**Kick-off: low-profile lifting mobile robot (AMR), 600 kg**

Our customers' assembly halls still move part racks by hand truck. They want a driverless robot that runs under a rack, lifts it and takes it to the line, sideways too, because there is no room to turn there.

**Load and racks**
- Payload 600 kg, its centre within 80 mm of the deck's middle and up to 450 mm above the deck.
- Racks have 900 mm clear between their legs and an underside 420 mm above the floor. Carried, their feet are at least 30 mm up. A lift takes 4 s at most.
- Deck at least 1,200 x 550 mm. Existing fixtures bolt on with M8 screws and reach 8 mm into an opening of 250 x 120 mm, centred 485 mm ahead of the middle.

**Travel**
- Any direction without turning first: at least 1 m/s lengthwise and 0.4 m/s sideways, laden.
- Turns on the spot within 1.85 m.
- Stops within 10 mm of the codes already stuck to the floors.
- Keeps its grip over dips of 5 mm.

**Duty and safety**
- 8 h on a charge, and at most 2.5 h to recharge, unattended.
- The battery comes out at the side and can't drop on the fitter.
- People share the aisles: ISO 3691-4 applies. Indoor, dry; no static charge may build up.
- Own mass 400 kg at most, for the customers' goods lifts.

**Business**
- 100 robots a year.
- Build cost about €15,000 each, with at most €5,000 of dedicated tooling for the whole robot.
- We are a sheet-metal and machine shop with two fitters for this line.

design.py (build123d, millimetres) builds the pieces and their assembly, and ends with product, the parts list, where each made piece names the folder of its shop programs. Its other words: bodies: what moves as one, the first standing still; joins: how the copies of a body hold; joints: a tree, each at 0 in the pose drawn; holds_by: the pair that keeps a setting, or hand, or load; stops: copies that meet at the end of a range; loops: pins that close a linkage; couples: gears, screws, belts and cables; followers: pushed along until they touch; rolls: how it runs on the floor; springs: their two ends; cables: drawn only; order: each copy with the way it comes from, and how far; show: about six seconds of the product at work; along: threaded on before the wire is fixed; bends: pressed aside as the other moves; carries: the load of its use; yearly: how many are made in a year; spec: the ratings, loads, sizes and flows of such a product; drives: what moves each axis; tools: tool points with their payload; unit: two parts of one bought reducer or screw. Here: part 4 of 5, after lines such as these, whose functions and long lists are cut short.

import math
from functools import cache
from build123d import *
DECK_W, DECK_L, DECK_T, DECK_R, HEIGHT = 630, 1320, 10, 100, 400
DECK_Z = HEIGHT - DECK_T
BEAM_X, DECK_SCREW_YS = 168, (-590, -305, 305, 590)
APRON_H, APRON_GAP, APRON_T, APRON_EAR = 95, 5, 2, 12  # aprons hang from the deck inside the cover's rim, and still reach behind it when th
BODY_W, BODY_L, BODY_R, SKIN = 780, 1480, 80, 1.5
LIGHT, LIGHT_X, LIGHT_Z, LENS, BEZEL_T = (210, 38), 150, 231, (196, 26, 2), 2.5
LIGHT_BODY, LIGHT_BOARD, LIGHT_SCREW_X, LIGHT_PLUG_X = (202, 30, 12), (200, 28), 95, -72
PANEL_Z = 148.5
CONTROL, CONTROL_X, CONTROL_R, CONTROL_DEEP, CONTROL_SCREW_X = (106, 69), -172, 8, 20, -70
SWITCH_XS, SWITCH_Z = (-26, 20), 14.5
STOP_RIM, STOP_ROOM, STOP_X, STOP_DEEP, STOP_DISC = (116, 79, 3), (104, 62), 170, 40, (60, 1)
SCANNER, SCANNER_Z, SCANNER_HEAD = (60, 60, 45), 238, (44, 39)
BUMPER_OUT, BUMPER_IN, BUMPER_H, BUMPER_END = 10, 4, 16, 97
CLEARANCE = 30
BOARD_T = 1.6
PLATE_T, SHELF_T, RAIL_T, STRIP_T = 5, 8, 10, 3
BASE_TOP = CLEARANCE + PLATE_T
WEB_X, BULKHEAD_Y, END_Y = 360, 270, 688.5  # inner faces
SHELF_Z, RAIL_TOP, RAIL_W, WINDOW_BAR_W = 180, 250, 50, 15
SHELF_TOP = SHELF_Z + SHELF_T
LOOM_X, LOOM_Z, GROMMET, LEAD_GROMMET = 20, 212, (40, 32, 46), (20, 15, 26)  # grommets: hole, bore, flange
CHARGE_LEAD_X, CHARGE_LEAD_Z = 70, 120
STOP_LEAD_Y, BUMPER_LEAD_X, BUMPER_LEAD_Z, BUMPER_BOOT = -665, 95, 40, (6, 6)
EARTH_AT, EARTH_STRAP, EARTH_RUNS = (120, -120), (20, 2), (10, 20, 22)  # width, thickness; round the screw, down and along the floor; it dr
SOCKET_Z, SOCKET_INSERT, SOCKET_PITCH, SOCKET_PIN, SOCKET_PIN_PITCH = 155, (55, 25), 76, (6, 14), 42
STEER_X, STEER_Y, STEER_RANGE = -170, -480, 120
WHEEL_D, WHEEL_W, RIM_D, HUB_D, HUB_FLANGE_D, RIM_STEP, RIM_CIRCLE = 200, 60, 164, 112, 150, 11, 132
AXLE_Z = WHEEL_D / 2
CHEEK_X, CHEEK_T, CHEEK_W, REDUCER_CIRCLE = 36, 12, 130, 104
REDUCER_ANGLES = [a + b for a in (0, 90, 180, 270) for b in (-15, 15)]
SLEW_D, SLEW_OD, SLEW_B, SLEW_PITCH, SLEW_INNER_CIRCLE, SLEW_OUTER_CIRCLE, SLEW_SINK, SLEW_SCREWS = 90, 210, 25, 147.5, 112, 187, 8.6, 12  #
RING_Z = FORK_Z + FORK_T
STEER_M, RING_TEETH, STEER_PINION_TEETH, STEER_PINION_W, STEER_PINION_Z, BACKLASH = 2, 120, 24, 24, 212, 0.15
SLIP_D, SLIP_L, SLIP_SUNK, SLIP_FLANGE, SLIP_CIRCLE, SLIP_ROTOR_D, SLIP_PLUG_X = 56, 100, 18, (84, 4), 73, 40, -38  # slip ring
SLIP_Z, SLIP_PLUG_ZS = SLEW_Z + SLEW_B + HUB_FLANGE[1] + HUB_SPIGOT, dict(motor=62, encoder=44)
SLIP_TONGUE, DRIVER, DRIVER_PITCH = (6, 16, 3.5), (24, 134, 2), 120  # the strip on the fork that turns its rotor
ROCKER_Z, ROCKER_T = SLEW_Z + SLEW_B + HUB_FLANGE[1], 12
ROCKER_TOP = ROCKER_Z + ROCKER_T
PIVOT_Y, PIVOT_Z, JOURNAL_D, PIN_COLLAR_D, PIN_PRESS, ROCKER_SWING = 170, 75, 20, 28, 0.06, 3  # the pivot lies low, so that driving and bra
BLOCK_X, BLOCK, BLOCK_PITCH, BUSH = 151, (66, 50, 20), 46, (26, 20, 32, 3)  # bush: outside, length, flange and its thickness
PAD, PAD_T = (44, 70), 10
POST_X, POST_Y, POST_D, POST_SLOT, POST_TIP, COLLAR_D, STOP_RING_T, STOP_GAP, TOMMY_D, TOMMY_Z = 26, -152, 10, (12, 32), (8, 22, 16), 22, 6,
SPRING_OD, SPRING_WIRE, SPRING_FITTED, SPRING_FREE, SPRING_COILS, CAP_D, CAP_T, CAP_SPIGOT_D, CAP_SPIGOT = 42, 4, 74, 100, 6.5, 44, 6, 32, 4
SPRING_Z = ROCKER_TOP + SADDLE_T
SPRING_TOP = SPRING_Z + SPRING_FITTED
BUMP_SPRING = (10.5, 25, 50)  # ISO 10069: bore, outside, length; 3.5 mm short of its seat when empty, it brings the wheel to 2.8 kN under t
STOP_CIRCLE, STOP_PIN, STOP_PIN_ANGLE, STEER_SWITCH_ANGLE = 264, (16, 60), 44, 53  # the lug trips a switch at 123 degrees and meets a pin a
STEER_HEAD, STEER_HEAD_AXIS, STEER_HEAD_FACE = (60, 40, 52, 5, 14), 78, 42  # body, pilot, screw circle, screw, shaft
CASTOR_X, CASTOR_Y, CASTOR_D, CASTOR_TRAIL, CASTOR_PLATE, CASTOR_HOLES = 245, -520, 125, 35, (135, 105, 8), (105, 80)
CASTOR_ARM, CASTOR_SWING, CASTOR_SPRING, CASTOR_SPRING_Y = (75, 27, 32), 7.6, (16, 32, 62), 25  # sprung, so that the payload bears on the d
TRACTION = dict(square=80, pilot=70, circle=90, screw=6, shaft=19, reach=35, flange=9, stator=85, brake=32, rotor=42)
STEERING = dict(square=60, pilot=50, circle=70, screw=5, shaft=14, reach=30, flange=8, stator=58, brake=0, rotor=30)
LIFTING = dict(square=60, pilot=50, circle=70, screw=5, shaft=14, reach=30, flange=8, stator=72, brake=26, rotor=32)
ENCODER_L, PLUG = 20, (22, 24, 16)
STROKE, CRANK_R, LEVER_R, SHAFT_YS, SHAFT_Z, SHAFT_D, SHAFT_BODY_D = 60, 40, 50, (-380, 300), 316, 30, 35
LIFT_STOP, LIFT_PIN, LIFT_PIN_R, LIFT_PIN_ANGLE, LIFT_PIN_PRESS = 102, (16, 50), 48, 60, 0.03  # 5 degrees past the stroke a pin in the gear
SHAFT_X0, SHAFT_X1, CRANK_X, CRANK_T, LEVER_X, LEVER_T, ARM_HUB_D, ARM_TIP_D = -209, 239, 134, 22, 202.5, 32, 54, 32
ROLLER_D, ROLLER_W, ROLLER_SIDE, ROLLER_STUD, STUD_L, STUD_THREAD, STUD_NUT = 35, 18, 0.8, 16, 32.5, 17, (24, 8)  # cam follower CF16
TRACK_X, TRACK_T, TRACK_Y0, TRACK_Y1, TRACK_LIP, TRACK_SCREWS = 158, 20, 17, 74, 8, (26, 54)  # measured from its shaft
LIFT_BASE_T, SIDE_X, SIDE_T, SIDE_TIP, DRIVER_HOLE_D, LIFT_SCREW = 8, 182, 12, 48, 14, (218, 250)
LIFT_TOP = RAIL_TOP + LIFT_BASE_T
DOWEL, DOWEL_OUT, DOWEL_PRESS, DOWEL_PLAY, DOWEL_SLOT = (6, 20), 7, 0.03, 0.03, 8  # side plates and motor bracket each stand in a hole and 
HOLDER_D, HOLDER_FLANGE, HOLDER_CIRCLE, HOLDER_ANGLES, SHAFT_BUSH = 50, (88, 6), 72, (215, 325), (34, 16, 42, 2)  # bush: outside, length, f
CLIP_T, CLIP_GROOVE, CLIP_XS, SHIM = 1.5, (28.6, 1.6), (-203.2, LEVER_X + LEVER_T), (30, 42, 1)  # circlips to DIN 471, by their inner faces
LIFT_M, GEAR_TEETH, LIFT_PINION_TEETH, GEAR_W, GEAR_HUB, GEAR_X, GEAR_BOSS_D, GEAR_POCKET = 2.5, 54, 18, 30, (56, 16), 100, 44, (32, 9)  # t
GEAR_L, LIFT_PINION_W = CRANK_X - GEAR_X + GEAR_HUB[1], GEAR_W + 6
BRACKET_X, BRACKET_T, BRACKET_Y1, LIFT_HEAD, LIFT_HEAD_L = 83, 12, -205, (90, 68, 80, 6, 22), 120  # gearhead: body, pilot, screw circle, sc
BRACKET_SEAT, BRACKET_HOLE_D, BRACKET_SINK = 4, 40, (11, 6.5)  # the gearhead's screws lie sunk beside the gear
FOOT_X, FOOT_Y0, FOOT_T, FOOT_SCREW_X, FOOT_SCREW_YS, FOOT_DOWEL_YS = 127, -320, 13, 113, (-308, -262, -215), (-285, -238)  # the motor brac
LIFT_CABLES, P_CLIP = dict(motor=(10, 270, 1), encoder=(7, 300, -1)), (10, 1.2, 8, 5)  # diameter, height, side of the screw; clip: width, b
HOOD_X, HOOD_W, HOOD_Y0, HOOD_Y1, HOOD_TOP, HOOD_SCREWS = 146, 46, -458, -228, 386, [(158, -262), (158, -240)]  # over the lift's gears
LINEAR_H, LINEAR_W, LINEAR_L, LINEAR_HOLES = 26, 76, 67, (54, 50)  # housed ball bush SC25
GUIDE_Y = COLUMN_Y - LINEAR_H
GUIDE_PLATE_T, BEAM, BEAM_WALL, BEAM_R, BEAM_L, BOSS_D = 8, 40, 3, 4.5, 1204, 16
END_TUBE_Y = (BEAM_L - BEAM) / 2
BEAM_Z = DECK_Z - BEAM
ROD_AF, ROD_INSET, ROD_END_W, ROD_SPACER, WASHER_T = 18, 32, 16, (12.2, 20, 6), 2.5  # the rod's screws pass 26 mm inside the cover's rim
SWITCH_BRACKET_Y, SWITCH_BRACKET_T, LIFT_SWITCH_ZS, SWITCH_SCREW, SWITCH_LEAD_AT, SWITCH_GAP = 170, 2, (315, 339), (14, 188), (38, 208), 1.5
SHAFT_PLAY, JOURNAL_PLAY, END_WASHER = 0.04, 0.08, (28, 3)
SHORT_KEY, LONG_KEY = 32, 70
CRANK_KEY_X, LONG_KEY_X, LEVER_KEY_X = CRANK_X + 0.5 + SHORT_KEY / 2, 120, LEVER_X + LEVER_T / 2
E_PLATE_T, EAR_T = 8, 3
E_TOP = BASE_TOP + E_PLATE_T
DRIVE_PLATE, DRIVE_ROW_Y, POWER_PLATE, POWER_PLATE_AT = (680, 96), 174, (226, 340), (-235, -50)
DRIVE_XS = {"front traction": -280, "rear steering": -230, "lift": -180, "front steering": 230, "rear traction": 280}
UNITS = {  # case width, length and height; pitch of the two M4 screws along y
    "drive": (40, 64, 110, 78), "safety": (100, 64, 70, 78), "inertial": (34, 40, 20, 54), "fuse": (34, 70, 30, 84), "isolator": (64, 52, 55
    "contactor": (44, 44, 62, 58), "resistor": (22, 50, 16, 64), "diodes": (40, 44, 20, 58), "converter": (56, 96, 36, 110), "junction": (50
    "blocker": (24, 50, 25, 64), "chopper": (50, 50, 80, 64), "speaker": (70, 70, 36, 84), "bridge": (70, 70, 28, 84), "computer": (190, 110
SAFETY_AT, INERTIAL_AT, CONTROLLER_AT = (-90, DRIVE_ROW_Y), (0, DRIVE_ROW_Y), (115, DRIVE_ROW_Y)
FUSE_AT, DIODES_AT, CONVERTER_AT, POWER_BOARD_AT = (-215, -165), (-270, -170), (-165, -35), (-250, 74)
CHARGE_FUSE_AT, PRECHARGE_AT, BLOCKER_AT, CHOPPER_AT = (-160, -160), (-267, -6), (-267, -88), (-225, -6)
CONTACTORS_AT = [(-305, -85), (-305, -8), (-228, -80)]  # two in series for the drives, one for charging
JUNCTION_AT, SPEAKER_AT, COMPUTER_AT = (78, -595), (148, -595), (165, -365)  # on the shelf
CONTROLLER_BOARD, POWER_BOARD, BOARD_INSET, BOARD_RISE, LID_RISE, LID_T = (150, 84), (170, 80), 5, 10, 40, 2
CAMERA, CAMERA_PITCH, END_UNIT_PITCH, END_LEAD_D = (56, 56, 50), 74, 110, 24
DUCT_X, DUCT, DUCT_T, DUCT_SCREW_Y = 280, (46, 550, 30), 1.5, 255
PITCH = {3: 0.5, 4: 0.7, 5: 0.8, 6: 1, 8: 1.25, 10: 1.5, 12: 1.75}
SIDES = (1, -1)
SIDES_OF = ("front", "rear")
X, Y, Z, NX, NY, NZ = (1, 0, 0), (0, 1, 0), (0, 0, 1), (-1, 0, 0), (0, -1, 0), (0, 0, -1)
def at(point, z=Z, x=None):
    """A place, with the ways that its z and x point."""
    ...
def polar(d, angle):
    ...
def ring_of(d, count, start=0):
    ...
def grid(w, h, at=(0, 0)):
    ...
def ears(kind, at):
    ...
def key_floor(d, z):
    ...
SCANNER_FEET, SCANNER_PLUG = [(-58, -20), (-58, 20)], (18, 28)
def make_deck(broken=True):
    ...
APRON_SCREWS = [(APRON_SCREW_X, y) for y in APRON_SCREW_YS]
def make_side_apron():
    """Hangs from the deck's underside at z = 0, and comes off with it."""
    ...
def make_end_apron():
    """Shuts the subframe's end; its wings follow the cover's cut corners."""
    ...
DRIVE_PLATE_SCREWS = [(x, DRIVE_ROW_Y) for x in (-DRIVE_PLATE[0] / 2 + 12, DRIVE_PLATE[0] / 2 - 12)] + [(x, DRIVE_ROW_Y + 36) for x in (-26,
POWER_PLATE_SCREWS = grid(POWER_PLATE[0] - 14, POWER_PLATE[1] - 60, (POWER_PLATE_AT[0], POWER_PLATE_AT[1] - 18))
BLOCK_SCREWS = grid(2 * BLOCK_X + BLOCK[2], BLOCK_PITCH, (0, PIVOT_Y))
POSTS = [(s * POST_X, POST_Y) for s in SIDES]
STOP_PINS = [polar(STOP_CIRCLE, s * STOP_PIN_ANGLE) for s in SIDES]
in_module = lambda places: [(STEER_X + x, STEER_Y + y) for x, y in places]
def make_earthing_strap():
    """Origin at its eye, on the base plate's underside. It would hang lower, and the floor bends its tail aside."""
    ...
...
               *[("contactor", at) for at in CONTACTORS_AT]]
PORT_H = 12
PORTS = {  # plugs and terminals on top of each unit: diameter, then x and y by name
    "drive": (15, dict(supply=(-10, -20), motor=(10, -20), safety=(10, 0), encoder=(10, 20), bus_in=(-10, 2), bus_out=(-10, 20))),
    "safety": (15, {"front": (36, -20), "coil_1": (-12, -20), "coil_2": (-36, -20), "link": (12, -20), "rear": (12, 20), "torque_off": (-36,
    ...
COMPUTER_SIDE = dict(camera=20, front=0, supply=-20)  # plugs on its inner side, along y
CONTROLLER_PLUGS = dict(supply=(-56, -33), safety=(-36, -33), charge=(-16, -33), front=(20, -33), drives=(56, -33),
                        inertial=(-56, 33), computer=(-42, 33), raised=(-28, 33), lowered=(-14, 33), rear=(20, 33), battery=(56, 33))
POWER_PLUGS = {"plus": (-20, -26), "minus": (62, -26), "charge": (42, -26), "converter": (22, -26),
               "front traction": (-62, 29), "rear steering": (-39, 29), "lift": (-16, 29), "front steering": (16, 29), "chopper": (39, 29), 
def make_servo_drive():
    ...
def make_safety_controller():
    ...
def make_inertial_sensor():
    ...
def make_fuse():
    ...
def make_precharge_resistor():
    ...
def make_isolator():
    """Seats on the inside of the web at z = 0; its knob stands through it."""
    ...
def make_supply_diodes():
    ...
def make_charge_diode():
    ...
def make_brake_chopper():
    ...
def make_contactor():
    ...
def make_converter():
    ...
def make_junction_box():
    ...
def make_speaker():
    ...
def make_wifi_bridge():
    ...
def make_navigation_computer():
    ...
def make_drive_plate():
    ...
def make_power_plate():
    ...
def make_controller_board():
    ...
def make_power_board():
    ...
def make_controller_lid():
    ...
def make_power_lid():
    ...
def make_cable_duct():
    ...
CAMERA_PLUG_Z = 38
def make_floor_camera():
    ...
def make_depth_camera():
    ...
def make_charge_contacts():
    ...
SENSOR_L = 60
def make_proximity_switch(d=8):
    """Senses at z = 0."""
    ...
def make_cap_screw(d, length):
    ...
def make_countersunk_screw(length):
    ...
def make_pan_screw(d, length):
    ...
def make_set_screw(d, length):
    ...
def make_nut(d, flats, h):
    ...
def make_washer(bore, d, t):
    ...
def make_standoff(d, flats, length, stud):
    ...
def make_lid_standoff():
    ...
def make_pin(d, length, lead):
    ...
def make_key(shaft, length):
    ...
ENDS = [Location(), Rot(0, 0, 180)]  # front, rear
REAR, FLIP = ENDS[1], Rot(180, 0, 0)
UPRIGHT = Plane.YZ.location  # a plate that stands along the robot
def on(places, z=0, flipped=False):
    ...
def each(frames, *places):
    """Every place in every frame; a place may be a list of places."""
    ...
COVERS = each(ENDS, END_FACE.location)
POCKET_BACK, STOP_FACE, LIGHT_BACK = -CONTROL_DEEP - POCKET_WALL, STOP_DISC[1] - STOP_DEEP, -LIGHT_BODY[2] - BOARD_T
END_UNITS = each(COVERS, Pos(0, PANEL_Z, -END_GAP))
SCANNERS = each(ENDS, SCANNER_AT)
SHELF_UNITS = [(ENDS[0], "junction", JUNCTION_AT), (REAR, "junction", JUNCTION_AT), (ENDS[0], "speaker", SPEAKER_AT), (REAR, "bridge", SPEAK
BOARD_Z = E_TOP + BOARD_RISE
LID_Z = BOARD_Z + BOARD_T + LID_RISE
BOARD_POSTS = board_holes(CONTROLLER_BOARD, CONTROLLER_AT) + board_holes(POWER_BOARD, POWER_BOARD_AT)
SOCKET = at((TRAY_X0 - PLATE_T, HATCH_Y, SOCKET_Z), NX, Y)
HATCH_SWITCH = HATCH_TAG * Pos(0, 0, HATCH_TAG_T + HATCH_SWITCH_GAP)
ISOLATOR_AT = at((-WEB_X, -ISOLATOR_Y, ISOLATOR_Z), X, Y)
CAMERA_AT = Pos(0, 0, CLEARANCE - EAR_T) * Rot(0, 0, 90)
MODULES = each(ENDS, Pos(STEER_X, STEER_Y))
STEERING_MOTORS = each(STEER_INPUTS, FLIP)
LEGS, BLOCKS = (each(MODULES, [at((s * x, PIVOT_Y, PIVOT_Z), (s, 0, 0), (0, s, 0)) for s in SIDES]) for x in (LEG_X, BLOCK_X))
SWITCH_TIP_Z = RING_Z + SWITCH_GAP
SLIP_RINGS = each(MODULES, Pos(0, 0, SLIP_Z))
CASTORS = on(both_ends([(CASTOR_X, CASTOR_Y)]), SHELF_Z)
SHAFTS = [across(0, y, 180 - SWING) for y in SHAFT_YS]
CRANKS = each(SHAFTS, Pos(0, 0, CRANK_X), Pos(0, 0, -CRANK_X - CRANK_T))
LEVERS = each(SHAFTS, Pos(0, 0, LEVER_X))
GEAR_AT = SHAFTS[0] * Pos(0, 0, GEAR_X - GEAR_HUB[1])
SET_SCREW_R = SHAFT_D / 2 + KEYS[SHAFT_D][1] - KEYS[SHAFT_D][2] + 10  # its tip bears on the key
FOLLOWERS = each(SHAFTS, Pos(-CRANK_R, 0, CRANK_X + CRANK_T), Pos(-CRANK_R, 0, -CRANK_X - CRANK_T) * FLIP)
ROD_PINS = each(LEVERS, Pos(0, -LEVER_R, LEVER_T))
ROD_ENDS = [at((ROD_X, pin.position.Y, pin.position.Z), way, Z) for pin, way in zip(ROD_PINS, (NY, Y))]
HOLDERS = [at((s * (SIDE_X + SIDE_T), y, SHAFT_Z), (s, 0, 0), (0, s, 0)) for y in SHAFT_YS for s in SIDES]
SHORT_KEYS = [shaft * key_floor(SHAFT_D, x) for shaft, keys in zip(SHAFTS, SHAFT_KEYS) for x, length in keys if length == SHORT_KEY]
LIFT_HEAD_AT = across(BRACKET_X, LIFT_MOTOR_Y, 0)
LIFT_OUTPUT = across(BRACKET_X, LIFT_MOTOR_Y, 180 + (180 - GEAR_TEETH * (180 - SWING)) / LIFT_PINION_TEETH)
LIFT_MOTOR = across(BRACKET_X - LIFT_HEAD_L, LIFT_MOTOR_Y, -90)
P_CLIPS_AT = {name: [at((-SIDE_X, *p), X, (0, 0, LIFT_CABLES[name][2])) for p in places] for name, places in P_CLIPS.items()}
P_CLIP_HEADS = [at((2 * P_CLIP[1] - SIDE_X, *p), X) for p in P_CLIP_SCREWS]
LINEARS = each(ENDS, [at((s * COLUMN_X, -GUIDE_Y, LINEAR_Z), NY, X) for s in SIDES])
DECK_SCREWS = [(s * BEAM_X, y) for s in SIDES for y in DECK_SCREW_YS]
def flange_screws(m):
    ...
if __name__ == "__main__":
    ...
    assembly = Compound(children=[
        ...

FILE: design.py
        *[p * make_steering_motor_rotor() for p in STEERING_MOTORS],  # Steering motor rotor
        *[p * make_steering_motor_encoder() for p in STEERING_MOTORS],  # Steering motor encoder
        *[p * make_cap_screw(5, 20) for p in each(STEERING_MOTORS, flange_screws(STEERING))],  # Steering motor screw
        *[p * make_pin(*STOP_PIN, 1.5) for p in each(MODULES, on(STOP_PINS, ROCKER_TOP - STOP_PIN[1]))],  # Steering stop pin
        *[p * make_proximity_switch() for p in each(MODULES, on(STEER_SWITCHES, SWITCH_TIP_Z))],  # Steering limit switch
        *[p * make_nut(8, 13, 4) for p in each(MODULES, on(STEER_SWITCHES, ROCKER_TOP))],  # Steering switch nut
        *[p * make_slip_ring_stator() for p in SLIP_RINGS],  # Slip ring stator
        *[p * make_slip_ring_rotor() for p in SLIP_RINGS],  # Slip ring rotor
        *[p * make_cap_screw(4, 10) for p in each(SLIP_RINGS, on(SLIP_SCREWS, SLIP_FLANGE[1]))],  # Slip ring screw
        *[p * make_slip_ring_driver() for p in each(MODULES, Pos(0, 0, RING_Z))],  # Slip ring driver
        *[p * make_cap_screw(4, 8) for p in each(MODULES, on(DRIVER_SCREWS, RING_Z + DRIVER[2]))],  # Driver screw
        *[p * make_rocker_tube() for p in each(MODULES, at((0, PIVOT_Y, ROCKER_Z - BEAM / 2), X, Z))],  # Rocker tube
        *[p * make_rocker_leg() for p in LEGS],  # Rocker leg
        *[p * make_pivot_pin() for p in LEGS],  # Pivot pin
        *[p * make_pivot_block() for p in BLOCKS],  # Pivot block
        *[p * make_pivot_bush() for p in each(BLOCKS, FLIP)],  # Pivot bush
        *[p * make_cap_screw(8, 60) for p in each(MODULES, on(BLOCK_SCREWS, BASE_TOP + PAD_T + BLOCK[1]))],  # Block screw
        *[p * make_spring_post() for p in each(MODULES, on(POSTS, SHELF_TOP))],  # Spring post
        *[p * make_countersunk_screw(20) for p in each(MODULES, on(POSTS, SHELF_Z, True))],  # Post screw
        *[p * make_stop_ring() for p in each(MODULES, on(POSTS, SHELF_TOP + COLLAR_H))],  # Stop ring
        *[p * make_spring_saddle() for p in each(MODULES, Pos(0, POST_Y, ROCKER_TOP))],  # Spring saddle
        *[p * make_bump_spring() for p in each(MODULES, on(POSTS, SPRING_TOP - CAP_SPIGOT - BUMP_SPRING[2]))],  # Bump spring
        *[p * make_rocker_spring() for p in each(MODULES, on(POSTS, SPRING_Z))],  # Rocker spring
        *[p * make_spring_cap() for p in each(MODULES, on(POSTS, SPRING_TOP))],  # Spring cap
        *[p * make_nut(8, 13, 9.2) for p in each(MODULES, on(POSTS, SPRING_TOP + CAP_T))],  # Spring nut
        *[p * make_castor_plate() for p in CASTORS],  # Castor plate
        *[p * make_castor_fork() for p in CASTORS],  # Castor fork
        *[p * make_castor_arm() for p in CASTORS],  # Castor arm
        *[p * make_castor_spring() for p in each(CASTORS, Pos(0, CASTOR_SPRING_Y, CASTOR_SEAT))],  # Castor spring
        *[p * make_castor_wheels() for p in each(CASTORS, CASTOR_AXLE)],  # Castor wheels
        *[p * make_cap_screw(10, 30) for p in each(CASTORS, on(grid(*CASTOR_HOLES), SHELF_T))],  # Castor screw
        *[p * make_nut(10, 16, 11.4) for p in each(CASTORS, on(grid(*CASTOR_HOLES), -CASTOR_PLATE[2], True))],  # Castor nut

        Pos(0, 0, RAIL_TOP) * make_lift_base(),  # Lift base-1
        *[Pos(x, 0) * UPRIGHT * make_lift_side_plate() for x in (SIDE_X, -SIDE_X - SIDE_T)],  # Lift side plate
        LIFT_HEAD_AT * make_motor_bracket(),  # Motor bracket-1
        *[p * make_pin(*DOWEL, 0.4) for p in on(DOWELS, LIFT_TOP - DOWEL_OUT)],  # Lift dowel
        *[p * make_cap_screw(6, 20) for p in on(SIDE_SCREWS, RAIL_TOP, True)],  # Side plate screw
        *[p * make_cap_screw(8, 20) for p in on(FOOT_SCREWS, LIFT_TOP + FOOT_T)],  # Motor bracket screw
        *[p * make_p_clip(LIFT_CABLES["motor"][0]) for p in P_CLIPS_AT["motor"]],  # Motor cable clip
        *[p * make_p_clip(LIFT_CABLES["encoder"][0]) for p in P_CLIPS_AT["encoder"]],  # Encoder cable clip
        *[p * make_washer(4.3, 9, 0.8) for p in P_CLIP_HEADS],  # Clip washer
        *[p * make_cap_screw(4, 10) for p in each(P_CLIP_HEADS, Pos(0, 0, 0.8))],  # Clip screw
        *[p * make_cap_screw(10, 20) for p in on(LIFT_SCREWS, LIFT_TOP)],  # Lift base screw
        *[p * make_guide_column() for p in on(COLUMNS, COLUMN_Z)],  # Guide column
        *[p * make_washer(10.5, 30, WASHER_T) for p in on(COLUMNS, RAIL_TOP, True)],  # Column washer
        *[p * make_cap_screw(10, 20) for p in on(COLUMNS, RAIL_TOP - WASHER_T, True)],  # Column screw
        LIFT_HEAD_AT * make_lift_gearhead_case(),  # Lift gearhead case-1
        LIFT_MOTOR * FLIP * make_lift_gearhead_input(),  # Lift gearhead input-1
        LIFT_OUTPUT * make_lift_gearhead_output(),  # Lift gearhead output-1
        *[LIFT_HEAD_AT * p * make_cap_screw(6, 16) for p in on(ring_of(LIFT_HEAD[2], 4, 45), BRACKET_T - BRACKET_SINK[1])],  # Lift gearhead screw
        LIFT_MOTOR * make_lift_motor_stator(),  # Lift motor stator-1
        LIFT_MOTOR * make_lift_motor_rotor(),  # Lift motor rotor-1
        LIFT_MOTOR * make_lift_motor_brake(),  # Lift motor brake-1
        LIFT_MOTOR * make_lift_motor_encoder(),  # Lift motor encoder-1
        *[LIFT_MOTOR * p * make_cap_screw(5, 20) for p in flange_screws(LIFTING)],  # Lift motor screw
        LIFT_OUTPUT * key_floor(LIFT_HEAD[4], LIFT_PINION_SEAT + LIFT_PINION_W / 2) * make_key(LIFT_HEAD[4], SHORT_KEY),  # Lift pinion key-1
        LIFT_OUTPUT * Pos(0, 0, LIFT_PINION_SEAT) * make_lift_pinion(),  # Lift pinion-1
        LIFT_OUTPUT * Pos(0, 0, LIFT_PINION_SEAT + LIFT_PINION_W) * make_lift_pinion_washer(),  # Lift pinion washer-1
        LIFT_OUTPUT * Pos(0, 0, LIFT_PINION_SEAT + LIFT_PINION_W + END_WASHER[1]) * make_cap_screw(6, 20),  # Lift pinion screw-1
        Location() * make_gear_hood(),  # Gear hood-1
        *[p * make_cap_screw(4, 8) for p in on(HOOD_SCREWS, LIFT_TOP + SKIN)],  # Hood screw
        SHAFTS[0] * make_lift_shaft(),  # Lift shaft-1
        SHAFTS[1] * make_idler_shaft(),  # Idler shaft-1
        *[p * make_key(SHAFT_D, SHORT_KEY) for p in SHORT_KEYS],  # Short key
        SHAFTS[0] * key_floor(SHAFT_D, LONG_KEY_X) * make_key(SHAFT_D, LONG_KEY),  # Long key-1
        GEAR_AT * make_lift_gear(),  # Lift gear-1
        GEAR_AT * Pos(*LIFT_PIN_AT, GEAR_HUB[1] + GEAR_W - LIFT_PIN[1]) * make_pin(*LIFT_PIN, 1.5),  # Lift stop pin-1
        GEAR_AT * at((SET_SCREW_R, 0, GEAR_HUB[1] / 2), X) * make_set_screw(8, 10),  # Gear set screw-1
        *[p * make_lift_crank() for p in CRANKS],  # Lift crank
        *[p * make_lift_lever() for p in LEVERS],  # Lift lever
        *[p * make_set_screw(8, 10) for arms, t in ((CRANKS, CRANK_T), (LEVERS, LEVER_T)) for p in each(arms, at((SET_SCREW_R, 0, t / 2), X))],  # Set screw
        *[p * make_cam_follower_stud() for p in FOLLOWERS],  # Cam follower stud
        *[p * make_cam_follower_roller() for p in each(FOLLOWERS, Pos(0, 0, ROLLER_SIDE))],  # Cam follower roller
        *[p * make_nut(ROLLER_STUD, *STUD_NUT) for p in each(FOLLOWERS, Pos(0, 0, -CRANK_T) * FLIP)],  # Cam follower nut
        *[p * make_bearing_holder() for p in HOLDERS],  # Bearing holder
        *[p * make_shaft_bush() for p in each(HOLDERS, Pos(0, 0, HOLDER_FLANGE[1]))],  # Shaft bush
        *[p * make_washer(*SHIM) for p in each(SHAFTS, Pos(0, 0, CLIP_XS[0]))],  # Shaft shim
        *[p * make_shaft_circlip() for p in each(SHAFTS, Pos(0, 0, CLIP_XS[0]) * FLIP, Pos(0, 0, CLIP_XS[1]) * Rot(0, 0, 180))],  # Shaft circlip
        *[p * make_cap_screw(8, 16) for p in each(HOLDERS, on(HOLDER_SCREWS, HOLDER_FLANGE[1]))],  # Bearing screw
        ROD_ENDS[0] * Pos(0, 0, -ROD_INSET - ROD_L / 2) * make_coupling_rod(),  # Coupling rod-1
        *[p * make_rod_end_body() for p in ROD_ENDS],  # Rod end body
        *[p * make_rod_end_ball() for p in ROD_ENDS],  # Rod end ball
        *[p * make_nut(12, 18, 6) for p in each(ROD_ENDS, Pos(0, 0, -ROD_INSET))],  # Rod nut
        *[p * make_rod_spacer() for p in ROD_PINS],  # Rod spacer
        *[p * make_cap_screw(12, 45) for p in each(ROD_PINS, Pos(0, 0, ROD_SPACER[2] + ROD_END_W))],  # Rod screw
        Pos(0, 0, LIFT_TOP) * make_switch_bracket(),  # Switch bracket-1
        *[p * make_cap_screw(4, 10) for p in on(SWITCH_SCREWS, LIFT_TOP + SWITCH_BRACKET_T)],  # Switch bracket screw
        *[at((0, GUIDE_Y + SWITCH_GAP, z), Y) * make_proximity_switch() for z in LIFT_SWITCH_ZS],  # Lift limit switch
        *[at((0, SWITCH_BRACKET_Y + s * SWITCH_BRACKET_T / 2, z), (0, s, 0), X) * make_nut(8, 13, 4) for s in SIDES for z in LIFT_SWITCH_ZS],  # Lift switch nut

        *[Pos(x, y, ROLLER_Z) * UPRIGHT * make_roller_track() for y in SHAFT_YS for x in (TRACK_X, -TRACK_X - TRACK_T)],  # Roller track
        *[at((s * BEAM_X, 0, BEAM_Z + BEAM / 2), Y, Z) * make_deck_beam() for s in SIDES],  # Deck beam
        *[at((0, -s * END_TUBE_Y, BEAM_Z + BEAM / 2), X, Y) * make_end_tube() for s in SIDES],  # End tube
        *[p * make_end_apron() for p in each(ENDS, Pos(0, 0, DECK_Z - APRON_H))],  # End apron
        Pos(0, 0, DECK_Z - SKIN) * make_window_plate(),  # Window plate-1
        *[p * make_beam_boss() for p in on(DECK_SCREWS, BEAM_Z)],  # Beam boss
        *[p * make_guide_plate() for p in each(ENDS, Plane.XZ.offset(GUIDE_Y - GUIDE_PLATE_T).location)],  # Guide plate
        *[p * make_linear_bush() for p in LINEARS],  # Linear bush
        *[p * make_cap_screw(8, 20) for p in each(LINEARS, on(grid(*LINEAR_HOLES), -GUIDE_PLATE_T, True))],  # Linear bush screw
        *[Pos(s * BEAM_X, y, BEAM_Z + BEAM_WALL) * make_cap_screw(8, 20) for s in SIDES for y in TRACK_SCREW_YS],  # Track screw
        Pos(0, 0, DECK_Z) * make_deck(),  # Deck-1
        *[p * make_countersunk_screw(25) for p in on(DECK_SCREWS, HEIGHT)],  # Deck screw
        *[p * make_side_apron() for p in each(ENDS, Pos(0, 0, DECK_Z))],  # Side apron
        *[p * make_cap_screw(8, 10) for p in each(ENDS, on(APRON_SCREWS, DECK_Z - APRON_T, True))],  # Apron screw

        Pos(0, 0, BASE_TOP) * make_drive_plate(),  # Drive plate-1
        Pos(0, 0, BASE_TOP) * make_power_plate(),  # Power plate-1
        *[p * make_cap_screw(5, 14) for p in on(DRIVE_PLATE_SCREWS + POWER_PLATE_SCREWS, E_TOP)],  # Plate screw
        *[Pos(x, DRIVE_ROW_Y, E_TOP) * make_servo_drive() for x in DRIVE_XS.values()],  # Servo drive
        Pos(*SAFETY_AT, E_TOP) * make_safety_controller(),  # Safety controller-1
        Pos(*INERTIAL_AT, E_TOP) * make_inertial_sensor(),  # Inertial sensor-1
        Pos(*FUSE_AT, E_TOP) * make_fuse(),  # Main fuse-1
        Pos(*CHARGE_FUSE_AT, E_TOP) * make_fuse(),  # Charge fuse-1
        Pos(*PRECHARGE_AT, E_TOP) * make_precharge_resistor(),  # Precharge resistor-1
        ISOLATOR_AT * make_isolator(),  # Battery isolator-1
        *[ISOLATOR_AT * p * make_cap_screw(4, 8) for p in on(ears("isolator", (0, 0)), EAR_T)],  # Isolator screw
        Pos(*DIODES_AT, E_TOP) * make_supply_diodes(),  # Supply diodes-1
        Pos(*CONVERTER_AT, E_TOP) * make_converter(),  # Converter-1
        Pos(*BLOCKER_AT, E_TOP) * make_charge_diode(),  # Charge diode-1
        Pos(*CHOPPER_AT, E_TOP) * make_brake_chopper(),  # Brake chopper-1
        *[p * make_contactor() for p in on(CONTACTORS_AT, E_TOP)],  # Contactor
        *[p * make_cap_screw(4, 10) for kind, place in DRIVE_UNITS + POWER_UNITS for p in on(ears(kind, place), E_TOP + EAR_T)],  # Unit screw
        *[p * make_standoff(3, 5.5, BOARD_RISE, 6) for p in on(BOARD_POSTS, E_TOP)],  # Board standoff
        Pos(*CONTROLLER_AT, BOARD_Z) * make_controller_board(),  # Controller board-1
        Pos(*POWER_BOARD_AT, BOARD_Z) * make_power_board(),  # Power board-1
        *[p * make_lid_standoff() for p in on(BOARD_POSTS, BOARD_Z + BOARD_T)],  # Lid standoff
        Pos(*CONTROLLER_AT, LID_Z) * make_controller_lid(),  # Controller lid-1
        Pos(*POWER_BOARD_AT, LID_Z) * make_power_lid(),  # Power lid-1
        *[p * make_pan_screw(3, 6) for p in on(BOARD_POSTS, LID_Z + LID_T)],  # Board screw
        *[p * make_junction_box() for p in each(ENDS, Pos(*JUNCTION_AT, SHELF_TOP))],  # Junction box
        Pos(*SPEAKER_AT, SHELF_TOP) * make_speaker(),  # Speaker-1
        REAR * Pos(*SPEAKER_AT, SHELF_TOP) * make_wifi_bridge(),  # Wi-Fi bridge-1
        REAR * Pos(*COMPUTER_AT, SHELF_TOP) * make_navigation_computer(),  # Navigation computer-1
        *[end * p * make_cap_screw(4, 10) for end, kind, place in SHELF_UNITS for p in on(ears(kind, place), SHELF_TOP + EAR_T)],  # Shelf screw
        CAMERA_AT * make_floor_camera(),  # Floor camera-1
        *[CAMERA_AT * p * make_cap_screw(4, 8) for p in on([(s * CAMERA_PITCH / 2, 0) for s in SIDES], 0, True)],  # Floor camera screw
        Pos(*EARTH_AT, CLEARANCE) * make_earthing_strap(),  # Earthing strap-1
        Pos(*EARTH_AT, CLEARANCE - EARTH_STRAP[1]) * FLIP * make_cap_screw(4, 8),  # Earthing screw-1
        END_UNITS[0] * make_depth_camera(),  # Depth camera-1
        END_UNITS[1] * make_charge_contacts(),  # Charge contacts-1
        *[p * make_cap_screw(4, 8) for p in each(END_UNITS, on([(s * END_UNIT_PITCH / 2, 0) for s in SIDES], EAR_T))],  # End unit screw
        *[Pos(s * DUCT_X, 0, RAIL_TOP) * make_cable_duct() for s in SIDES],  # Cable duct
        *[p * make_cap_screw(4, 10) for p in on(grid(2 * DUCT_X, 2 * DUCT_SCREW_Y), RAIL_TOP + DUCT_T)],  # Duct screw
        at((-LOOM_X, BULKHEAD_Y + PLATE_T / 2, LOOM_Z), Y) * make_grommet(*GROMMET, PLATE_T),  # Loom grommet-1
        at((-CHARGE_LEAD_X, BULKHEAD_Y + PLATE_T, CHARGE_LEAD_Z), Y) * make_lead_grommet(PLATE_T),  # Charge grommet-1

        at((CHARGE_LEAD_X, -BULKHEAD_Y, CHARGE_LEAD_Z), Y) * make_lead_grommet(PLATE_T, blind=True),  # Blind grommet-1
        *[p * make_lead_grommet(SHELF_T) for p in each(ENDS, Pos(STOP_X, STOP_LEAD_Y, SHELF_TOP)) + on([SWITCH_LEAD_AT], LIFT_TOP)],  # Lead grommet
    ])


# ================================================================ Harness
# Rails
#   48 V traction: battery (15 cells, 54.8 V full, 100 A peak) -> 100 A fuse -> the isolator's first pole, worked from outside -> contactors 1 and 2 in series -> power board,
#     with a fuse for each drive: 30 A for each wheel (20 A rated, 50 A for 2 s), 10 A for each steering, 15 A for the lift. The pack's minus goes to the power board.
#     Contactor 1 closes first, and the resistor across contactor 2 charges the power board's capacitors.
#     The brake chopper hangs on the power board by a 30 A fuse. When the pack takes no charge, it burns what braking (1.5 kW, 0.7 kJ) and lowering (0.4 kJ) return, at 56.5 V.
#   48 V charge: contacts -> the isolator's second pole -> contactor 3 -> charge diode -> 40 A fuse -> the isolator's load side, 30 A. The pack can't feed back through
#     the diode: off the dock the contacts are dead, and the supply diodes report no charger. The controller board closes contactor 3 only while they
#     report one and the pack's management board, on CAN, allows it; that board also gives charge, temperature and faults.
#   24 V logic: the load side of either pole of the isolator -> supply diodes -> converter, 10 A -> controller board -> computer, safety controller,
#     drives' logic, junction boxes. A charger thus wakes a robot whose pack has cut out, but with the isolator locked off neither pack nor dock feeds anything.
#     The power toggles of both ends lie in series on the converter's remote input: either switches the robot off.
#   24 V brakes: controller board's 3.15 A fuse -> safety controller -> one two-pole safe output for each wheel brake (0.45 A) and the lift brake (0.3 A).
#     Nothing else feeds a brake: it is open only while its drive asks for that and has its torque.
# Loads
#   Each motor has a motor cable (wheels 4 x 2.5 and lift 4 x 1.5, both with a brake pair; steering 4 x 0.75) and an encoder cable to its drive.
#     The wheels' cables cross the steering by a slip ring, so none is twisted.
#   Each drive's safety plug carries its quick-stop input and, wired straight through, the brake pair and the encoder's sine and cosine; a cable takes them to the safety controller.
#     From wheel speeds and steering angles it trips on overspeed and switches the scanners' fields, through the safety trunks.
#   One bus cable runs through the five drives: CAN and 24 V from the controller board at one end, two torque-off channels from the safety controller at the other.
#   Stop buttons, bumpers, scanners, reset buttons and release toggles reach the safety controller through a junction box and its safety trunk, the hatch switch by its own cable.
#   Lights, start buttons, steering switches and speaker reach the controller board through the signal trunks; it reads the lift switches
#     and the inertial sensor. Scanners, cameras and the Wi-Fi bridge reach the computer by Ethernet; floor camera and bridge draw their power through it.
# Stops
#   Every stop is a ramp under power, which the safety controller starts by the quick-stop inputs and watches on the encoders:
#     along, 1.3 m/s2 from 1.2 m/s (62 N m a wheel, 0.55 m); across, 0.5 m/s2 from the 0.5 m/s that it allows that way (0.25 m).
#   After a scanner's stop the drives hold the standstill and the brakes stay open (SS2); it ends when the field is clear. The lift moves only while the near fields are clear.
#   After a stop button, a bumper or the open hatch, both torque-off channels, the three brake outputs and contactors 1 and 2 drop at standstill (SS1); this stays latched until a reset button is pressed.
#   The brakes thus only hold. They close on a turning motor only if power fails or a ramp is not kept, and each is tried against its motor at every start.
#   While a release toggle is held at standstill, with the drives off, the safety controller itself opens the two wheel brakes, never the lift's.
# Cables are tied down every 150 mm and at each plug, and the ducts' windows have edge strip; each end cover's leads are bundled, with a loop of 400 mm
#   that lets the cover stand off before they are unplugged. Ties, strip and loops are not drawn
def cable(d, finish, *way):
    """Straight runs between corners, bent to four diameters. A body's name carries the corners that follow it."""
    body, corners = "frame", []
    for item in way:
        if isinstance(item, str):
            body = item
        else:
            corners.append((body, Vector(item)))
    runs = [b - a for (_, a), (_, b) in zip(corners, corners[1:])]
    slopes = [0] + [math.tan(math.radians(a.get_angle(b)) / 2) for a, b in zip(runs, runs[1:])] + [0]
    room = [(run.length - 0.5) / max(a + b, 0.01) for run, a, b in zip(runs, slopes, slopes[1:])]
    through = []
    for k, (body, corner) in enumerate(corners):
        reach = slopes[k] * min(4 * d, *room[max(k - 1, 0):k + 1])
        for n, side in ((k - 1, -1), (k, 1)):
            if 0 <= n < len(runs):
                heading = runs[n].normalized()
                through.append([body, [round(v, 2) for v in corner + heading * side * reach], [round(v, 3) for v in heading]])
    return {"d": d, "finish": finish + " rubber", "through": through}


def spot(frame, *point):
    return tuple((frame * Pos(*point)).position)


def port(kind, place, name, z=E_TOP, end=ENDS[0]):
    x, y = PORTS[kind][1][name]
    return spot(end, place[0] + x, place[1] + y, z + UNITS[kind][2] + PORT_H)


def drive_port(axis, name):
    return port("drive", (DRIVE_XS[axis], DRIVE_ROW_Y), name)


def board_plug(plugs, place, name):
    return place[0] + plugs[name][0], place[1] + plugs[name][1], BOARD_Z + BOARD_T


def over(point, z):
    return point[0], point[1], z


def down_to(point, z):
    return over(point, z), point


def arch(d, finish, a, b, z, *between):
    return cable(d, finish, a, over(a, z), *[over(p, z) for p in between], *down_to(b, z))


def along_duct(x, y, target):
    """Along a duct, down through its window at y, and on to a drive's plug."""
    aslant = [(x, y, RAIL_TOP - 24), over(target, target[2] + 18)] if (x, y) != target[:2] else []
    return (x, y, LANE_Z), *aslant, target


controller = lambda name: board_plug(CONTROLLER_PLUGS, CONTROLLER_AT, name)
power_board = lambda name: board_plug(POWER_PLUGS, POWER_BOARD_AT, name)
safety = lambda name: port("safety", SAFETY_AT, name)
contactor = lambda k, name: port("contactor", CONTACTORS_AT[k - 1], name)
diodes = lambda name: port("diodes", DIODES_AT, name)
LANE_Z, TRUNK_Z, TRUNK_DROP_Y = RAIL_TOP + 12, RAIL_TOP + 24, 108
LOOM = dict(camera=(-8, -4), front=(0, -8), supply=(8, -4), safety=(-5, 7), signal=(4, 7))  # side by side in the bulkhead's grommet


def loom(name, y):
    return LOOM[name][0] - LOOM_X, y, LOOM_Z + LOOM[name][1]


def to_computer(name):
    plug = spot(REAR, COMPUTER_AT[0] - UNITS["computer"][0] / 2 - PORT_H, COMPUTER_AT[1] + COMPUTER_SIDE[name], LOOM_Z)
    return loom(name, 235), loom(name, 295), (loom(name, 0)[0], *plug[1:]), plug


def power_cables():
    plus, signal, minus = (spot(SOCKET, s * 16, 0, 10 + PORT_H) for s in (-1, 0, 1))
    fuse, charge_fuse = (lambda name: port("fuse", FUSE_AT, name)), (lambda name: port("fuse", CHARGE_FUSE_AT, name))
    converter = lambda name: port("converter", CONVERTER_AT, name)
    blocker = lambda name: port("blocker", BLOCKER_AT, name)
    line, load, dock, charge = (spot(ISOLATOR_AT, *p, UNITS["isolator"][2] + PORT_H) for p in PORTS["isolator"][1].values())
    cables = [
        cable(8, "red", plus, (plus[0] - 40, plus[1], plus[2]), *down_to(fuse("a"), SOCKET_Z)),
        cable(8, "red", fuse("b"), over(fuse("b"), line[2]), line),
        cable(8, "red", load, (-250, *load[1:]), (-250, contactor(1, "a")[1], load[2]), *down_to(contactor(1, "a"), load[2])),
        arch(8, "red", contactor(1, "b"), contactor(2, "a"), 150),
        arch(8, "red", contactor(2, "b"), power_board("plus"), 150),
        cable(8, "black", minus, (minus[0] - 40, minus[1], minus[2]), *down_to(power_board("minus"), SOCKET_Z)),
        cable(5, "violet", signal, (signal[0] - 18, *signal[1:]), (signal[0] - 18, signal[1], 200), (signal[0] - 18, 102, 165), (146, 102, 125), *down_to(controller("battery"), 125)),
        cable(6, "red", charge, (-238, *charge[1:]), (-208, -100, 150), *down_to(contactor(3, "b"), 150)),
        arch(6, "red", contactor(3, "a"), blocker("anode"), 138),
        arch(6, "red", blocker("cathode"), charge_fuse("a"), 124),
        arch(8, "black", power_board("chopper"), port("chopper", CHOPPER_AT, "bus"), 170),
        cable(6, "red", charge_fuse("b"), over(charge_fuse("b"), load[2]), (-240, *load[1:]), load),
        *[arch(3, "red", contactor(2, name), port("resistor", PRECHARGE_AT, name), 132) for name in "ab"],
        cable(4, "red", contactor(1, "a"), over(contactor(1, "a"), 134), (-283, -122, 134), (-283, -122, 98), *down_to(diodes("battery"), 98)),
        cable(4, "red", charge, *down_to(diodes("dock"), charge[2])),
        arch(4, "red", diodes("out"), converter("plus"), 112, (-235, -118, 0)),
        arch(4, "black", power_board("converter"), converter("minus"), 130),
        arch(6, "grey", converter("out"), controller("supply"), 140, (-160, 112, 0), (20, 112, 0)),
        arch(4, "grey", safety("coil_2"), contactor(2, "coil"), 187, (-205, 118, 0)),
        arch(4, "grey", safety("coil_1"), contactor(1, "coil"), 182),
        arch(4, "grey", controller("charge"), contactor(3, "coil"), 174, (70, 120, 0), (-135, 120, 0)),
        arch(3, "grey", controller("charge"), diodes("signal"), 120, (70, 106, 0), (-120, 106, 0), (-120, -165, 0)),
    ]
    to_isolator = (-255, dock[1], 205), (-255, *dock[1:]), dock
    for s, finish, y, z, rest in ((1, "red", 238, 205, to_isolator), (-1, "black", 246, 213, down_to(power_board("charge"), 213))):
        x, back, low, side = s * 4.4, END_Y + PLATE_T, CHARGE_LEAD_Z, s * 4 - 330
        cables.append(cable(6, finish, (x, back, PANEL_Z), (x, back - 40, PANEL_Z), (x - CHARGE_LEAD_X, back - 100, low), (x - CHARGE_LEAD_X, y, low), (side, y, low), (side, 150, z), *rest))
    for axis, d, z in (("front traction", 8, 197), ("rear steering", 6, 192), ("lift", 7, 196), ("front steering", 6, 193), ("rear traction", 8, 201)):
        across_robot = [(-130, 128, 0), (DRIVE_XS[axis] - 50, 128, 0)] if DRIVE_XS[axis] > 0 else []
        cables.append(arch(d, "black", power_board(axis), drive_port(axis, "supply"), z, *across_robot))
    return cables


def control_cables():
    chain = sorted(DRIVE_XS, key=DRIVE_XS.get, reverse=True)
    stations = [controller("drives")] + [drive_port(axis, name) for axis in chain for name in ("bus_in", "bus_out")] + [safety("torque_off")]
    cables = [arch(5, "violet", a, b, *way) for a, b, way in zip(stations[::2], stations[1::2], ([185], [184], [196, (-120, 204, 0)], [184], [184]))]
    cables.append(arch(5, "violet", *stations[-2:], 190, (stations[-2][0], 228, 0), (stations[-1][0], 228, 0)))
    cables += [arch(6, "yellow", drive_port(axis, "safety"), safety(axis), z) for axis, z in (("lift", 197), ("rear steering", 204), ("front traction", 209), ("front steering", 198), ("rear traction", 205))]
    cables += [arch(6, "grey", controller("safety"), safety("link"), 150, (-30, 128, 0)), arch(4, "grey", controller("inertial"), port("inertial", INERTIAL_AT, "bus"), 112),
               cable(6, "grey", controller("computer"), over(controller("computer"), 208), *to_computer("supply"))]
    eye = spot(CAMERA_AT, CAMERA[0] / 2 - 8, 0, CAMERA_PLUG_Z)
    cables.append(cable(5, "green", eye, (0, 60, eye[2]), (-30, 100, eye[2]), (-30, 138, eye[2]), (-30, 138, 150), *to_computer("camera")))
    for k, (z, name) in enumerate(zip(LIFT_SWITCH_ZS, ("raised", "lowered"))):
        back, (x, y) = GUIDE_Y + SWITCH_GAP + SENSOR_L, SWITCH_LEAD_AT
        x += 6 * k - 3
        cables.append(cable(3.5, "grey", (0, back, z), (0, back + 18, z), (x, back + 18, z), (x, y, LIFT_TOP + 8), (x, y, 150 + 8 * k), (controller("computer")[0] - 8, y + 16, 150 + 8 * k), *down_to(controller(name), 150 + 8 * k)))
    plug = lambda z: spot(LIFT_MOTOR, 0, LIFTING["square"] / 2 + PLUG[2], z)
    power, encoder = plug(power_plug_z(LIFTING)), plug(ENCODER_L / 2 - motor_length(LIFTING))
    for name, finish, start, way, drop, low in (("motor", "orange", power, -211, -146, 218), ("encoder", "green", encoder, -218, -161, 230)):
        d, z, _ = LIFT_CABLES[name]
        x = P_CLIP[1] + d / 2 - SIDE_X
        cables.append(cable(d, finish, start, (start[0], way, SHAFT_Z), (x, way + 12, z), (x, -30, z), (drop, 20, z), (drop, 90, low), *down_to(drive_port("lift", name), low)))
    tail = spot(HATCH_SWITCH, 0, 0, SENSOR_L)
    cables.append(cable(5, "yellow", tail, (60, *tail[1:]), (-20, tail[1], 162), *down_to(safety("hatch"), 162)))
    return cables


def module_cables(e):
    side, end, module, s = SIDES_OF[e], ENDS[e], MODULES[e], SIDES[e]
    fork, rocker, m = side + " fork", side + " rocker", lambda *p: spot(module, *p)
    plug_z, face, outlet_z = AXLE_Z + (TRACTION["square"] + PLUG[2]) / 2, CHEEK_X + CHEEK_T, SLIP_Z - SLIP_SUNK - 7
    leads = (("motor", 12, "orange", -4, (270, 290)[e], [(face - power_plug_z(TRACTION) - PLUG[1] / 2, -4), (86, -4)]),
             ("encoder", 7, "green", 7, (284, 278)[e], [(face + motor_length(TRACTION) - 18, 0), (155, 0), (134, 17), (88, 17)]))
    cables = []
    for name, d, finish, y, lane, start in leads:
        target, z = drive_port(side + " traction", name), SLIP_Z + SLIP_PLUG_ZS[name]
        cables += [cable(d, finish, fork, *[m(*p, plug_z) for p in start], m(math.sqrt(SLIP_ROTOR_D ** 2 / 4 - y ** 2), y, outlet_z)),
                   cable(d, finish, rocker, m(SLIP_PLUG_X, 0, z), m(22 - lane - STEER_X, 0, z), "frame", spot(end, 22 - lane, -400, LANE_Z + 13), spot(end, -lane, -320, LANE_Z), *along_duct(-s * lane, target[1], target))]
    for name, finish, z, low, lane, drop in (("motor", "orange", power_plug_z(STEERING), 216, 266, (150, 178)[e]), ("encoder", "green", ENCODER_L / 2 - motor_length(STEERING), 226, 273.5, (172, 206)[e])):
        target, plug = drive_port(side + " steering", name), spot(STEERING_MOTORS[e], 0, STEERING["square"] / 2 + PLUG[2], z)
        cables.append(cable(7, finish, rocker, plug, "frame", over(plug, low), spot(end, lane, STEER_Y, low), spot(end, lane, -370, low), spot(end, lane, -310, LANE_Z), *along_duct(s * lane, drop, target)))
    return cables


def end_cables(e):
    end, cover, rocker = ENDS[e], COVERS[e], SIDES_OF[e] + " rocker"
    box = lambda name: port("junction", JUNCTION_AT, name, SHELF_TOP, end)
    here = lambda *p: spot(end, *p)
    cables = []
    for x, name, y in ((-LIGHT_X, "light_1", -711), (LIGHT_X, "light_2", -700)):
        plug = spot(cover, x + LIGHT_PLUG_X, LIGHT_Z, LIGHT_BACK)
        cables.append(cable(4, "grey", plug, here(x + LIGHT_PLUG_X, y, LIGHT_Z), *([here(40, y, 243)] if x < 0 else []), *down_to(box(name), 243)))
    for k, (x, names, finish) in enumerate(zip(SWITCH_XS, (("controls", "controls"), ("release", "reset")), ("grey", "yellow"))):
        x, y, z = CONTROL_X + x, -BODY_L / 2 - POCKET_BACK + 8, 208 - 8 * k
        toggle = [here(x, y, PANEL_Z + SWITCH_Z + 8), here(x, y, z)]
        button = [here(x + 7, y + 8, PANEL_Z - SWITCH_Z), here(x + 22, y + 8, PANEL_Z - SWITCH_Z), here(x + 22, y + 8, z + 4)]
        cables += [cable(3, finish, *start, here(-20, -690, start[-1][2]), here(35, JUNCTION_AT[1] + PORTS["junction"][1][name][1], top), *down_to(box(name), top))
                   for start, name, top in zip((toggle, button), names, (z + 35, z + 39))]
    plug = spot(SCANNERS[e], -SCANNER[0] / 2 - SCANNER_PLUG[0], 0, SCANNER_Z + SCANNER_PLUG[1])
    cables += [arch(5, "yellow", here(STOP_X, STOP_LEAD_Y, PANEL_Z + 19), box("stop"), 246),
               cable(7, "yellow", plug, spot(SCANNERS[e], -90, 0, plug[2]), *down_to(box("scanner"), plug[2])),
               cable(4, "yellow", here(BUMPER_LEAD_X, BUMPER_IN + BUMPER_BOOT[1] - BODY_L / 2, BUMPER_LEAD_Z), here(BUMPER_LEAD_X, -715, BUMPER_LEAD_Z), here(BUMPER_LEAD_X, -715, 251), *down_to(box("bumper"), 251))]
    for (x, y), name in zip(in_module(STEER_SWITCHES), ("switch_2", "switch_1")):
        top = SWITCH_TIP_Z + SENSOR_L
        cables.append(cable(3.5, "grey", rocker, here(x, y, top), here(x, y, top + 16), "frame", *([here(33, -430, top + 12), here(33, -530, 262)] if y > STEER_Y else []), *down_to(box(name), 262)))
    if end is REAR:
        computer = lambda name: port("computer", COMPUTER_AT, name, SHELF_TOP, end)
        cables += [arch(5, "green", box("ethernet"), computer("rear"), 276, here(40, -500, 0), here(40, -440, 0)), arch(5, "green", port("bridge", SPEAKER_AT, "lead", SHELF_TOP, end), computer("bridge"), 276)]
        for name, d, finish, target in (("safety", 8, "yellow", safety("rear")), ("signal", 6, "grey", controller("rear"))):
            x, _, z = loom(name, 0)
            cables.append(cable(d, finish, box(name), over(box(name), 255), (x - 12, 505, 255), (x, 400, z), loom(name, 235), *down_to(target, z)))
        return cables
    cables += [arch(4, "grey", port("speaker", SPEAKER_AT, "lead", SHELF_TOP), box("speaker"), 256), arch(5, "green", (0, -END_Y - PLATE_T - 12, PANEL_Z + 12.5), box("camera"), 251.5)]
    for name, d, finish, lane, y, z, rest in (("safety", 8, "yellow", 293.5, -530, 210, [(0, TRUNK_DROP_Y, 210), *down_to(safety("front"), 210)]), ("signal", 6, "grey", 286, -470, 218, down_to(controller("front"), 218)),
                                              ("ethernet", 6, "green", 280, -400, 225, [(-LOOM_X, TRUNK_DROP_Y, 225), *to_computer("front")])):
        cables.append(cable(d, finish, box(name), over(box(name), TRUNK_Z), (lane, y, TRUNK_Z), (lane, TRUNK_DROP_Y, TRUNK_Z), (lane, TRUNK_DROP_Y, z), *rest))
    return cables


# ================================================================ Pieces
WHITE, DARK, BLACK, ZINC, OXIDE = "#f2f2f2 paint", "#2e2f31 paint", "#262626 plastic", "zinc steel", "blackened steel"
S235, S355, DC01, AL = "mild steel S235", "structural steel S355", "steel DC01", "aluminium 6061-T6"
MADE = {
    (S235, DARK): ["Base plate", "Side web", "Bulkhead", "End member", "Shelf", "Lift rail", "Window bar", "Bumper rail", "Seam strip", "Rib strip", "Tray foot", "Scanner bracket",
                   "Deck beam", "End tube", "Beam boss", "Guide plate", "Pivot pad", "Catch plate", "Rocker tube"],
    (S355, DARK): ["Fork top", "Fork cheek", "Fork gusset", "Rocker", "Rocker leg", "Lift base", "Lift side plate"],
    (DC01, DARK): ["Battery tray", "Gear hood", "Window plate", "End apron"],
    (DC01, WHITE): ["End skirt", "Cover shoulder", "Upper wall", "Top rim", "Right panel", "Left panel", "Battery hatch"],
    (S235, ZINC): ["Lock plate", "Catch pawl"],
    (DC01, ZINC): ["Slip ring driver", "Cable duct", "Switch bracket", "Lift pinion washer", "Pinion guard"],
    ("steel C45", OXIDE): ["Steering hub", "Pivot pin", "Pivot block", "Spring post", "Spring cap", "Lift shaft", "Idler shaft", "Bearing holder", "Lift crank", "Lift lever", "Coupling rod", "Rod spacer", "Motor bracket"],
    ("alloy steel 42CrMo4", OXIDE): ["Ring gear", "Steering pinion", "Lift gear", "Lift pinion", "Roller track"],
    ("hardened shaft steel", "ground steel"): ["Guide column"],
    ("spring steel", OXIDE): ["Rocker spring"],
    (AL, "#6e6e70 paint"): ["Deck"],
    (AL, "aluminium"): ["Drive plate", "Power plate"],
    ("aluminium 5052-H32", DARK): ["Side apron"],
    ("ABS", BLACK): ["Cover ledge"],
    ("acetal (POM)", BLACK): ["Tip pad"],
    ("PA12", BLACK): ["Light bezel", "Control pocket", "Stop pocket", "Spring saddle"],
    ("acrylic", "#6a6a6c plastic"): ["Light lens"],
    ("acrylic", "#4a4a4c plastic"): ["Centre window"],
    ("PC", "clear"): ["Controller lid", "Power lid"],
    ("rubber NBR", "black rubber"): ["Stop ring"],
    ("FR4", "white plastic"): ["Light board"],
    ("FR4", "green plastic"): ["Controller board", "Power board"],
}
STANDARD = {
    "ISO4762 M4x8": ["Scanner screw", "Floor camera screw", "End unit screw", "Guard screw", "Hood screw", "Driver screw", "Isolator screw", "Earthing screw"],
    "ISO4762 M4x10": ["Slip ring screw", "Switch bracket screw", "Unit screw", "Shelf screw", "Duct screw", "Clip screw"], "ISO4762 M4x12": ["Socket screw"],
    "ISO4762 M5x12": ["Lock plate screw", "Bracket screw", "Steering pinion screw"], "ISO4762 M5x14": ["Plate screw"],
    "ISO4762 M5x20": ["Steering gearhead screw", "Steering motor screw", "Lift motor screw"],
    "ISO4762 M6x16": ["Lift gearhead screw"], "ISO4762 M6x20": ["Traction motor screw", "Side plate screw", "Lift pinion screw"],
    "ISO4762 M8x10": ["Apron screw"], "ISO4762 M8x16": ["Bearing screw"], "ISO4762 M8x20": ["Reducer screw", "Linear bush screw", "Track screw", "Motor bracket screw"],
    "ISO4762 M8x35": ["Ring gear screw", "Hub screw"], "ISO4762 M8x45": ["Rim screw"], "ISO4762 M8x60": ["Block screw"],
    "ISO4762 M10x20": ["Lift base screw", "Column screw"], "ISO4762 M10x30": ["Castor screw"], "ISO4762 M12x45": ["Rod screw"],
    "ISO10642 M8x20": ["Post screw"], "ISO10642 M8x25": ["Deck screw", "Tip pad screw"], "ISO7045 M3x6": ["Board screw"], "TAPPING 2.9x9.5": ["Light screw", "Pocket screw"],
    "ISO4026 M8x10": ["Set screw", "Gear set screw"], "ISO4035 M16x1.5": ["Cam follower nut"], "ISO7040 M8": ["Spring nut", "Tip pad nut"], "FOOT 20x4": ["Lock pad"],
    "ISO4032 M4": ["Stud nut"], "ISO10511 M4": ["Ledge nut"], "ISO7040 M10": ["Castor nut"], "ISO4035 M6": ["Standoff nut"], "ISO4035 M12": ["Rod nut"], "ISO4035 M8x1": ["Steering switch nut", "Lift switch nut"],
    "ISO4035 M12x0.75": ["Toggle nut"], "ISO4035 M16x1": ["Button nut"], "ISO4035 M12x1": ["Hatch switch nut"], "ISO7089 M4": ["Stud washer", "Clip washer"],
    "ISO2338 16x60": ["Steering stop pin"], "ISO2338 4x10": ["Scanner dowel"], "CLINCH M6": ["Clinch nut"], "MAGNET 15x3": ["Hatch magnet"],
}
LOCKED = ("ISO4762", "ISO10642", "ISO4026", "ISO7045")  # machine screws come with a locking patch


def threads(d, places, z0, z1, male=False, pitch=None, frame=Location()):
    return [{"male": male, "d": d, "pitch": pitch or PITCH[d], "from": list(spot(frame, *p, z0)), "to": list(spot(frame, *p, z1))} for p in places]


def shank(d, z0, z1, pitch=None):
    return threads(d, [(0, 0)], z0, z1, True, pitch)


def bought(name, finish, material, **parts):
    """The parts of one unit as sold: grams, or grams and threads."""
    entries = {}
    for piece, data in parts.items():
        grams, tapped_holes = data if isinstance(data, tuple) else (data, None)
        entries[piece.replace("_", " ")] = {"bought": name, "finish": finish, "material": material, "grams": grams, **({"threads": tapped_holes} if tapped_holes else {})}
    return entries


MOTOR_BLACK, CASE_GREY, STEEL = "#1f1f21 paint", "#8a8d90 paint", "bright steel"
STOP_BUTTON = "emergency stop switch with a flat knurled 40 mm head, for a 22 mm hole, 2 NC, 24 V 3 A"
CASTOR = "spring-loaded twin-wheel swivel castor 125, polyurethane, 450 kg, 10 mm of travel from 0.7 kN at 300 N/mm"
DRIVE_WHEEL = "flanged drive wheel 200 x 60, cast polyurethane 93 Shore A bonded on aluminium, bore 112, 8 holes on 132, 700 kg"
SCANNER_NAME = "safety laser scanner 24 V 4 W, 270 degrees, 40 m, switched field sets, two safety outputs, Ethernet"
BOUGHT = [
    bought("servo motor 48 V 750 W, 2.4 N m, 3000 rpm, 80 flange, with 2.4 N m spring brake and safety encoder", MOTOR_BLACK, "steel",
           Traction_motor_stator=1750, Traction_motor_rotor=800, Traction_motor_brake=650, Traction_motor_encoder=200),
    bought("servo motor 48 V 200 W, 0.64 N m, 3000 rpm, 60 flange, with multi-turn absolute safety encoder", MOTOR_BLACK, "steel", Steering_motor_stator=650, Steering_motor_rotor=230, Steering_motor_encoder=120),
    bought("servo motor 48 V 400 W, 1.27 N m, 3000 rpm, 60 flange, with 1.5 N m spring brake and multi-turn absolute safety encoder", MOTOR_BLACK, "steel",
           Lift_motor_stator=900, Lift_motor_rotor=360, Lift_motor_brake=380, Lift_motor_encoder=120),
    bought("planetary hub reducer 25:1, 150 N m, with wheel bearings for 6 kN and lip seal", STEEL, "steel", Hub_reducer_input=140,
           Hub_reducer_case=(2300, threads(8, [polar(REDUCER_CIRCLE, a) for a in REDUCER_ANGLES], 0, -12)), Hub_reducer_output=(2500, threads(8, ring_of(RIM_CIRCLE, 8), HUB_SEAT, HUB_SEAT + 12))),
    bought("right-angle planetary gearbox 35:1, size 60, 40 N m", STEEL, "steel", Steering_gearhead_input=110,
           Steering_gearhead_case=(1150, threads(5, ring_of(STEER_HEAD[2], 4, 45), 0, 10) + threads(5, ring_of(STEERING["circle"], 4, 45), 0, -14, frame=at((STEER_HEAD_FACE, 0, STEER_HEAD_AXIS), X, Y))),
           Steering_gearhead_output=(540, threads(5, [(0, 0)], STEER_PINION_Z + 0.5 - ROCKER_TOP, STEER_PINION_Z + 13.5 - ROCKER_TOP))),
    bought("planetary gearbox 100:1, size 90, 150 N m, 270 N m peak, with taper roller output bearings for 6 kN radial, 10 kN static", STEEL, "steel", Lift_gearhead_input=100,
           Lift_gearhead_case=(2400, threads(6, ring_of(LIFT_HEAD[2], 4, 45), 0, -12) + threads(5, ring_of(LIFTING["circle"], 4, 45), -LIFT_HEAD_L, 18 - LIFT_HEAD_L)),
           Lift_gearhead_output=(1400, threads(6, [(0, 0)], LIFT_PINION_SEAT + LIFT_PINION_W - 0.5, LIFT_PINION_SEAT + LIFT_PINION_W - 20.5))),
    bought("bolted crossed roller bearing 90 x 210 x 25, static 76.8 kN", "ground steel", "bearing steel",
           Steering_bearing_outer_ring=3041, Steering_bearing_inner_ring=(1859, threads(8, ring_of(SLEW_INNER_CIRCLE, SLEW_SCREWS), SLEW_B, 0))),
    bought("slip ring 56 x 100, 60 V, 4 ways of 25 A (60 A peak), 2 of 2 A and 8 screened signal ways", MOTOR_BLACK, "aluminium", Slip_ring_stator=330, Slip_ring_rotor=270),
    bought(DRIVE_WHEEL, "aluminium", "aluminium", Wheel_rim=1370),
    bought(DRIVE_WHEEL, "#e0701c plastic", "polyurethane", Tyre=720),
    bought("flanged composite bush 30 x 34 x 16, flange 42", "tin-plated steel", "mild steel strip with sintered bronze and PTFE lining", Shaft_bush=31),
    bought("shaft circlip DIN 471 30 x 1.5, groove 28.6 x 1.6", "blackened spring steel", "spring steel", Shaft_circlip=3.2),
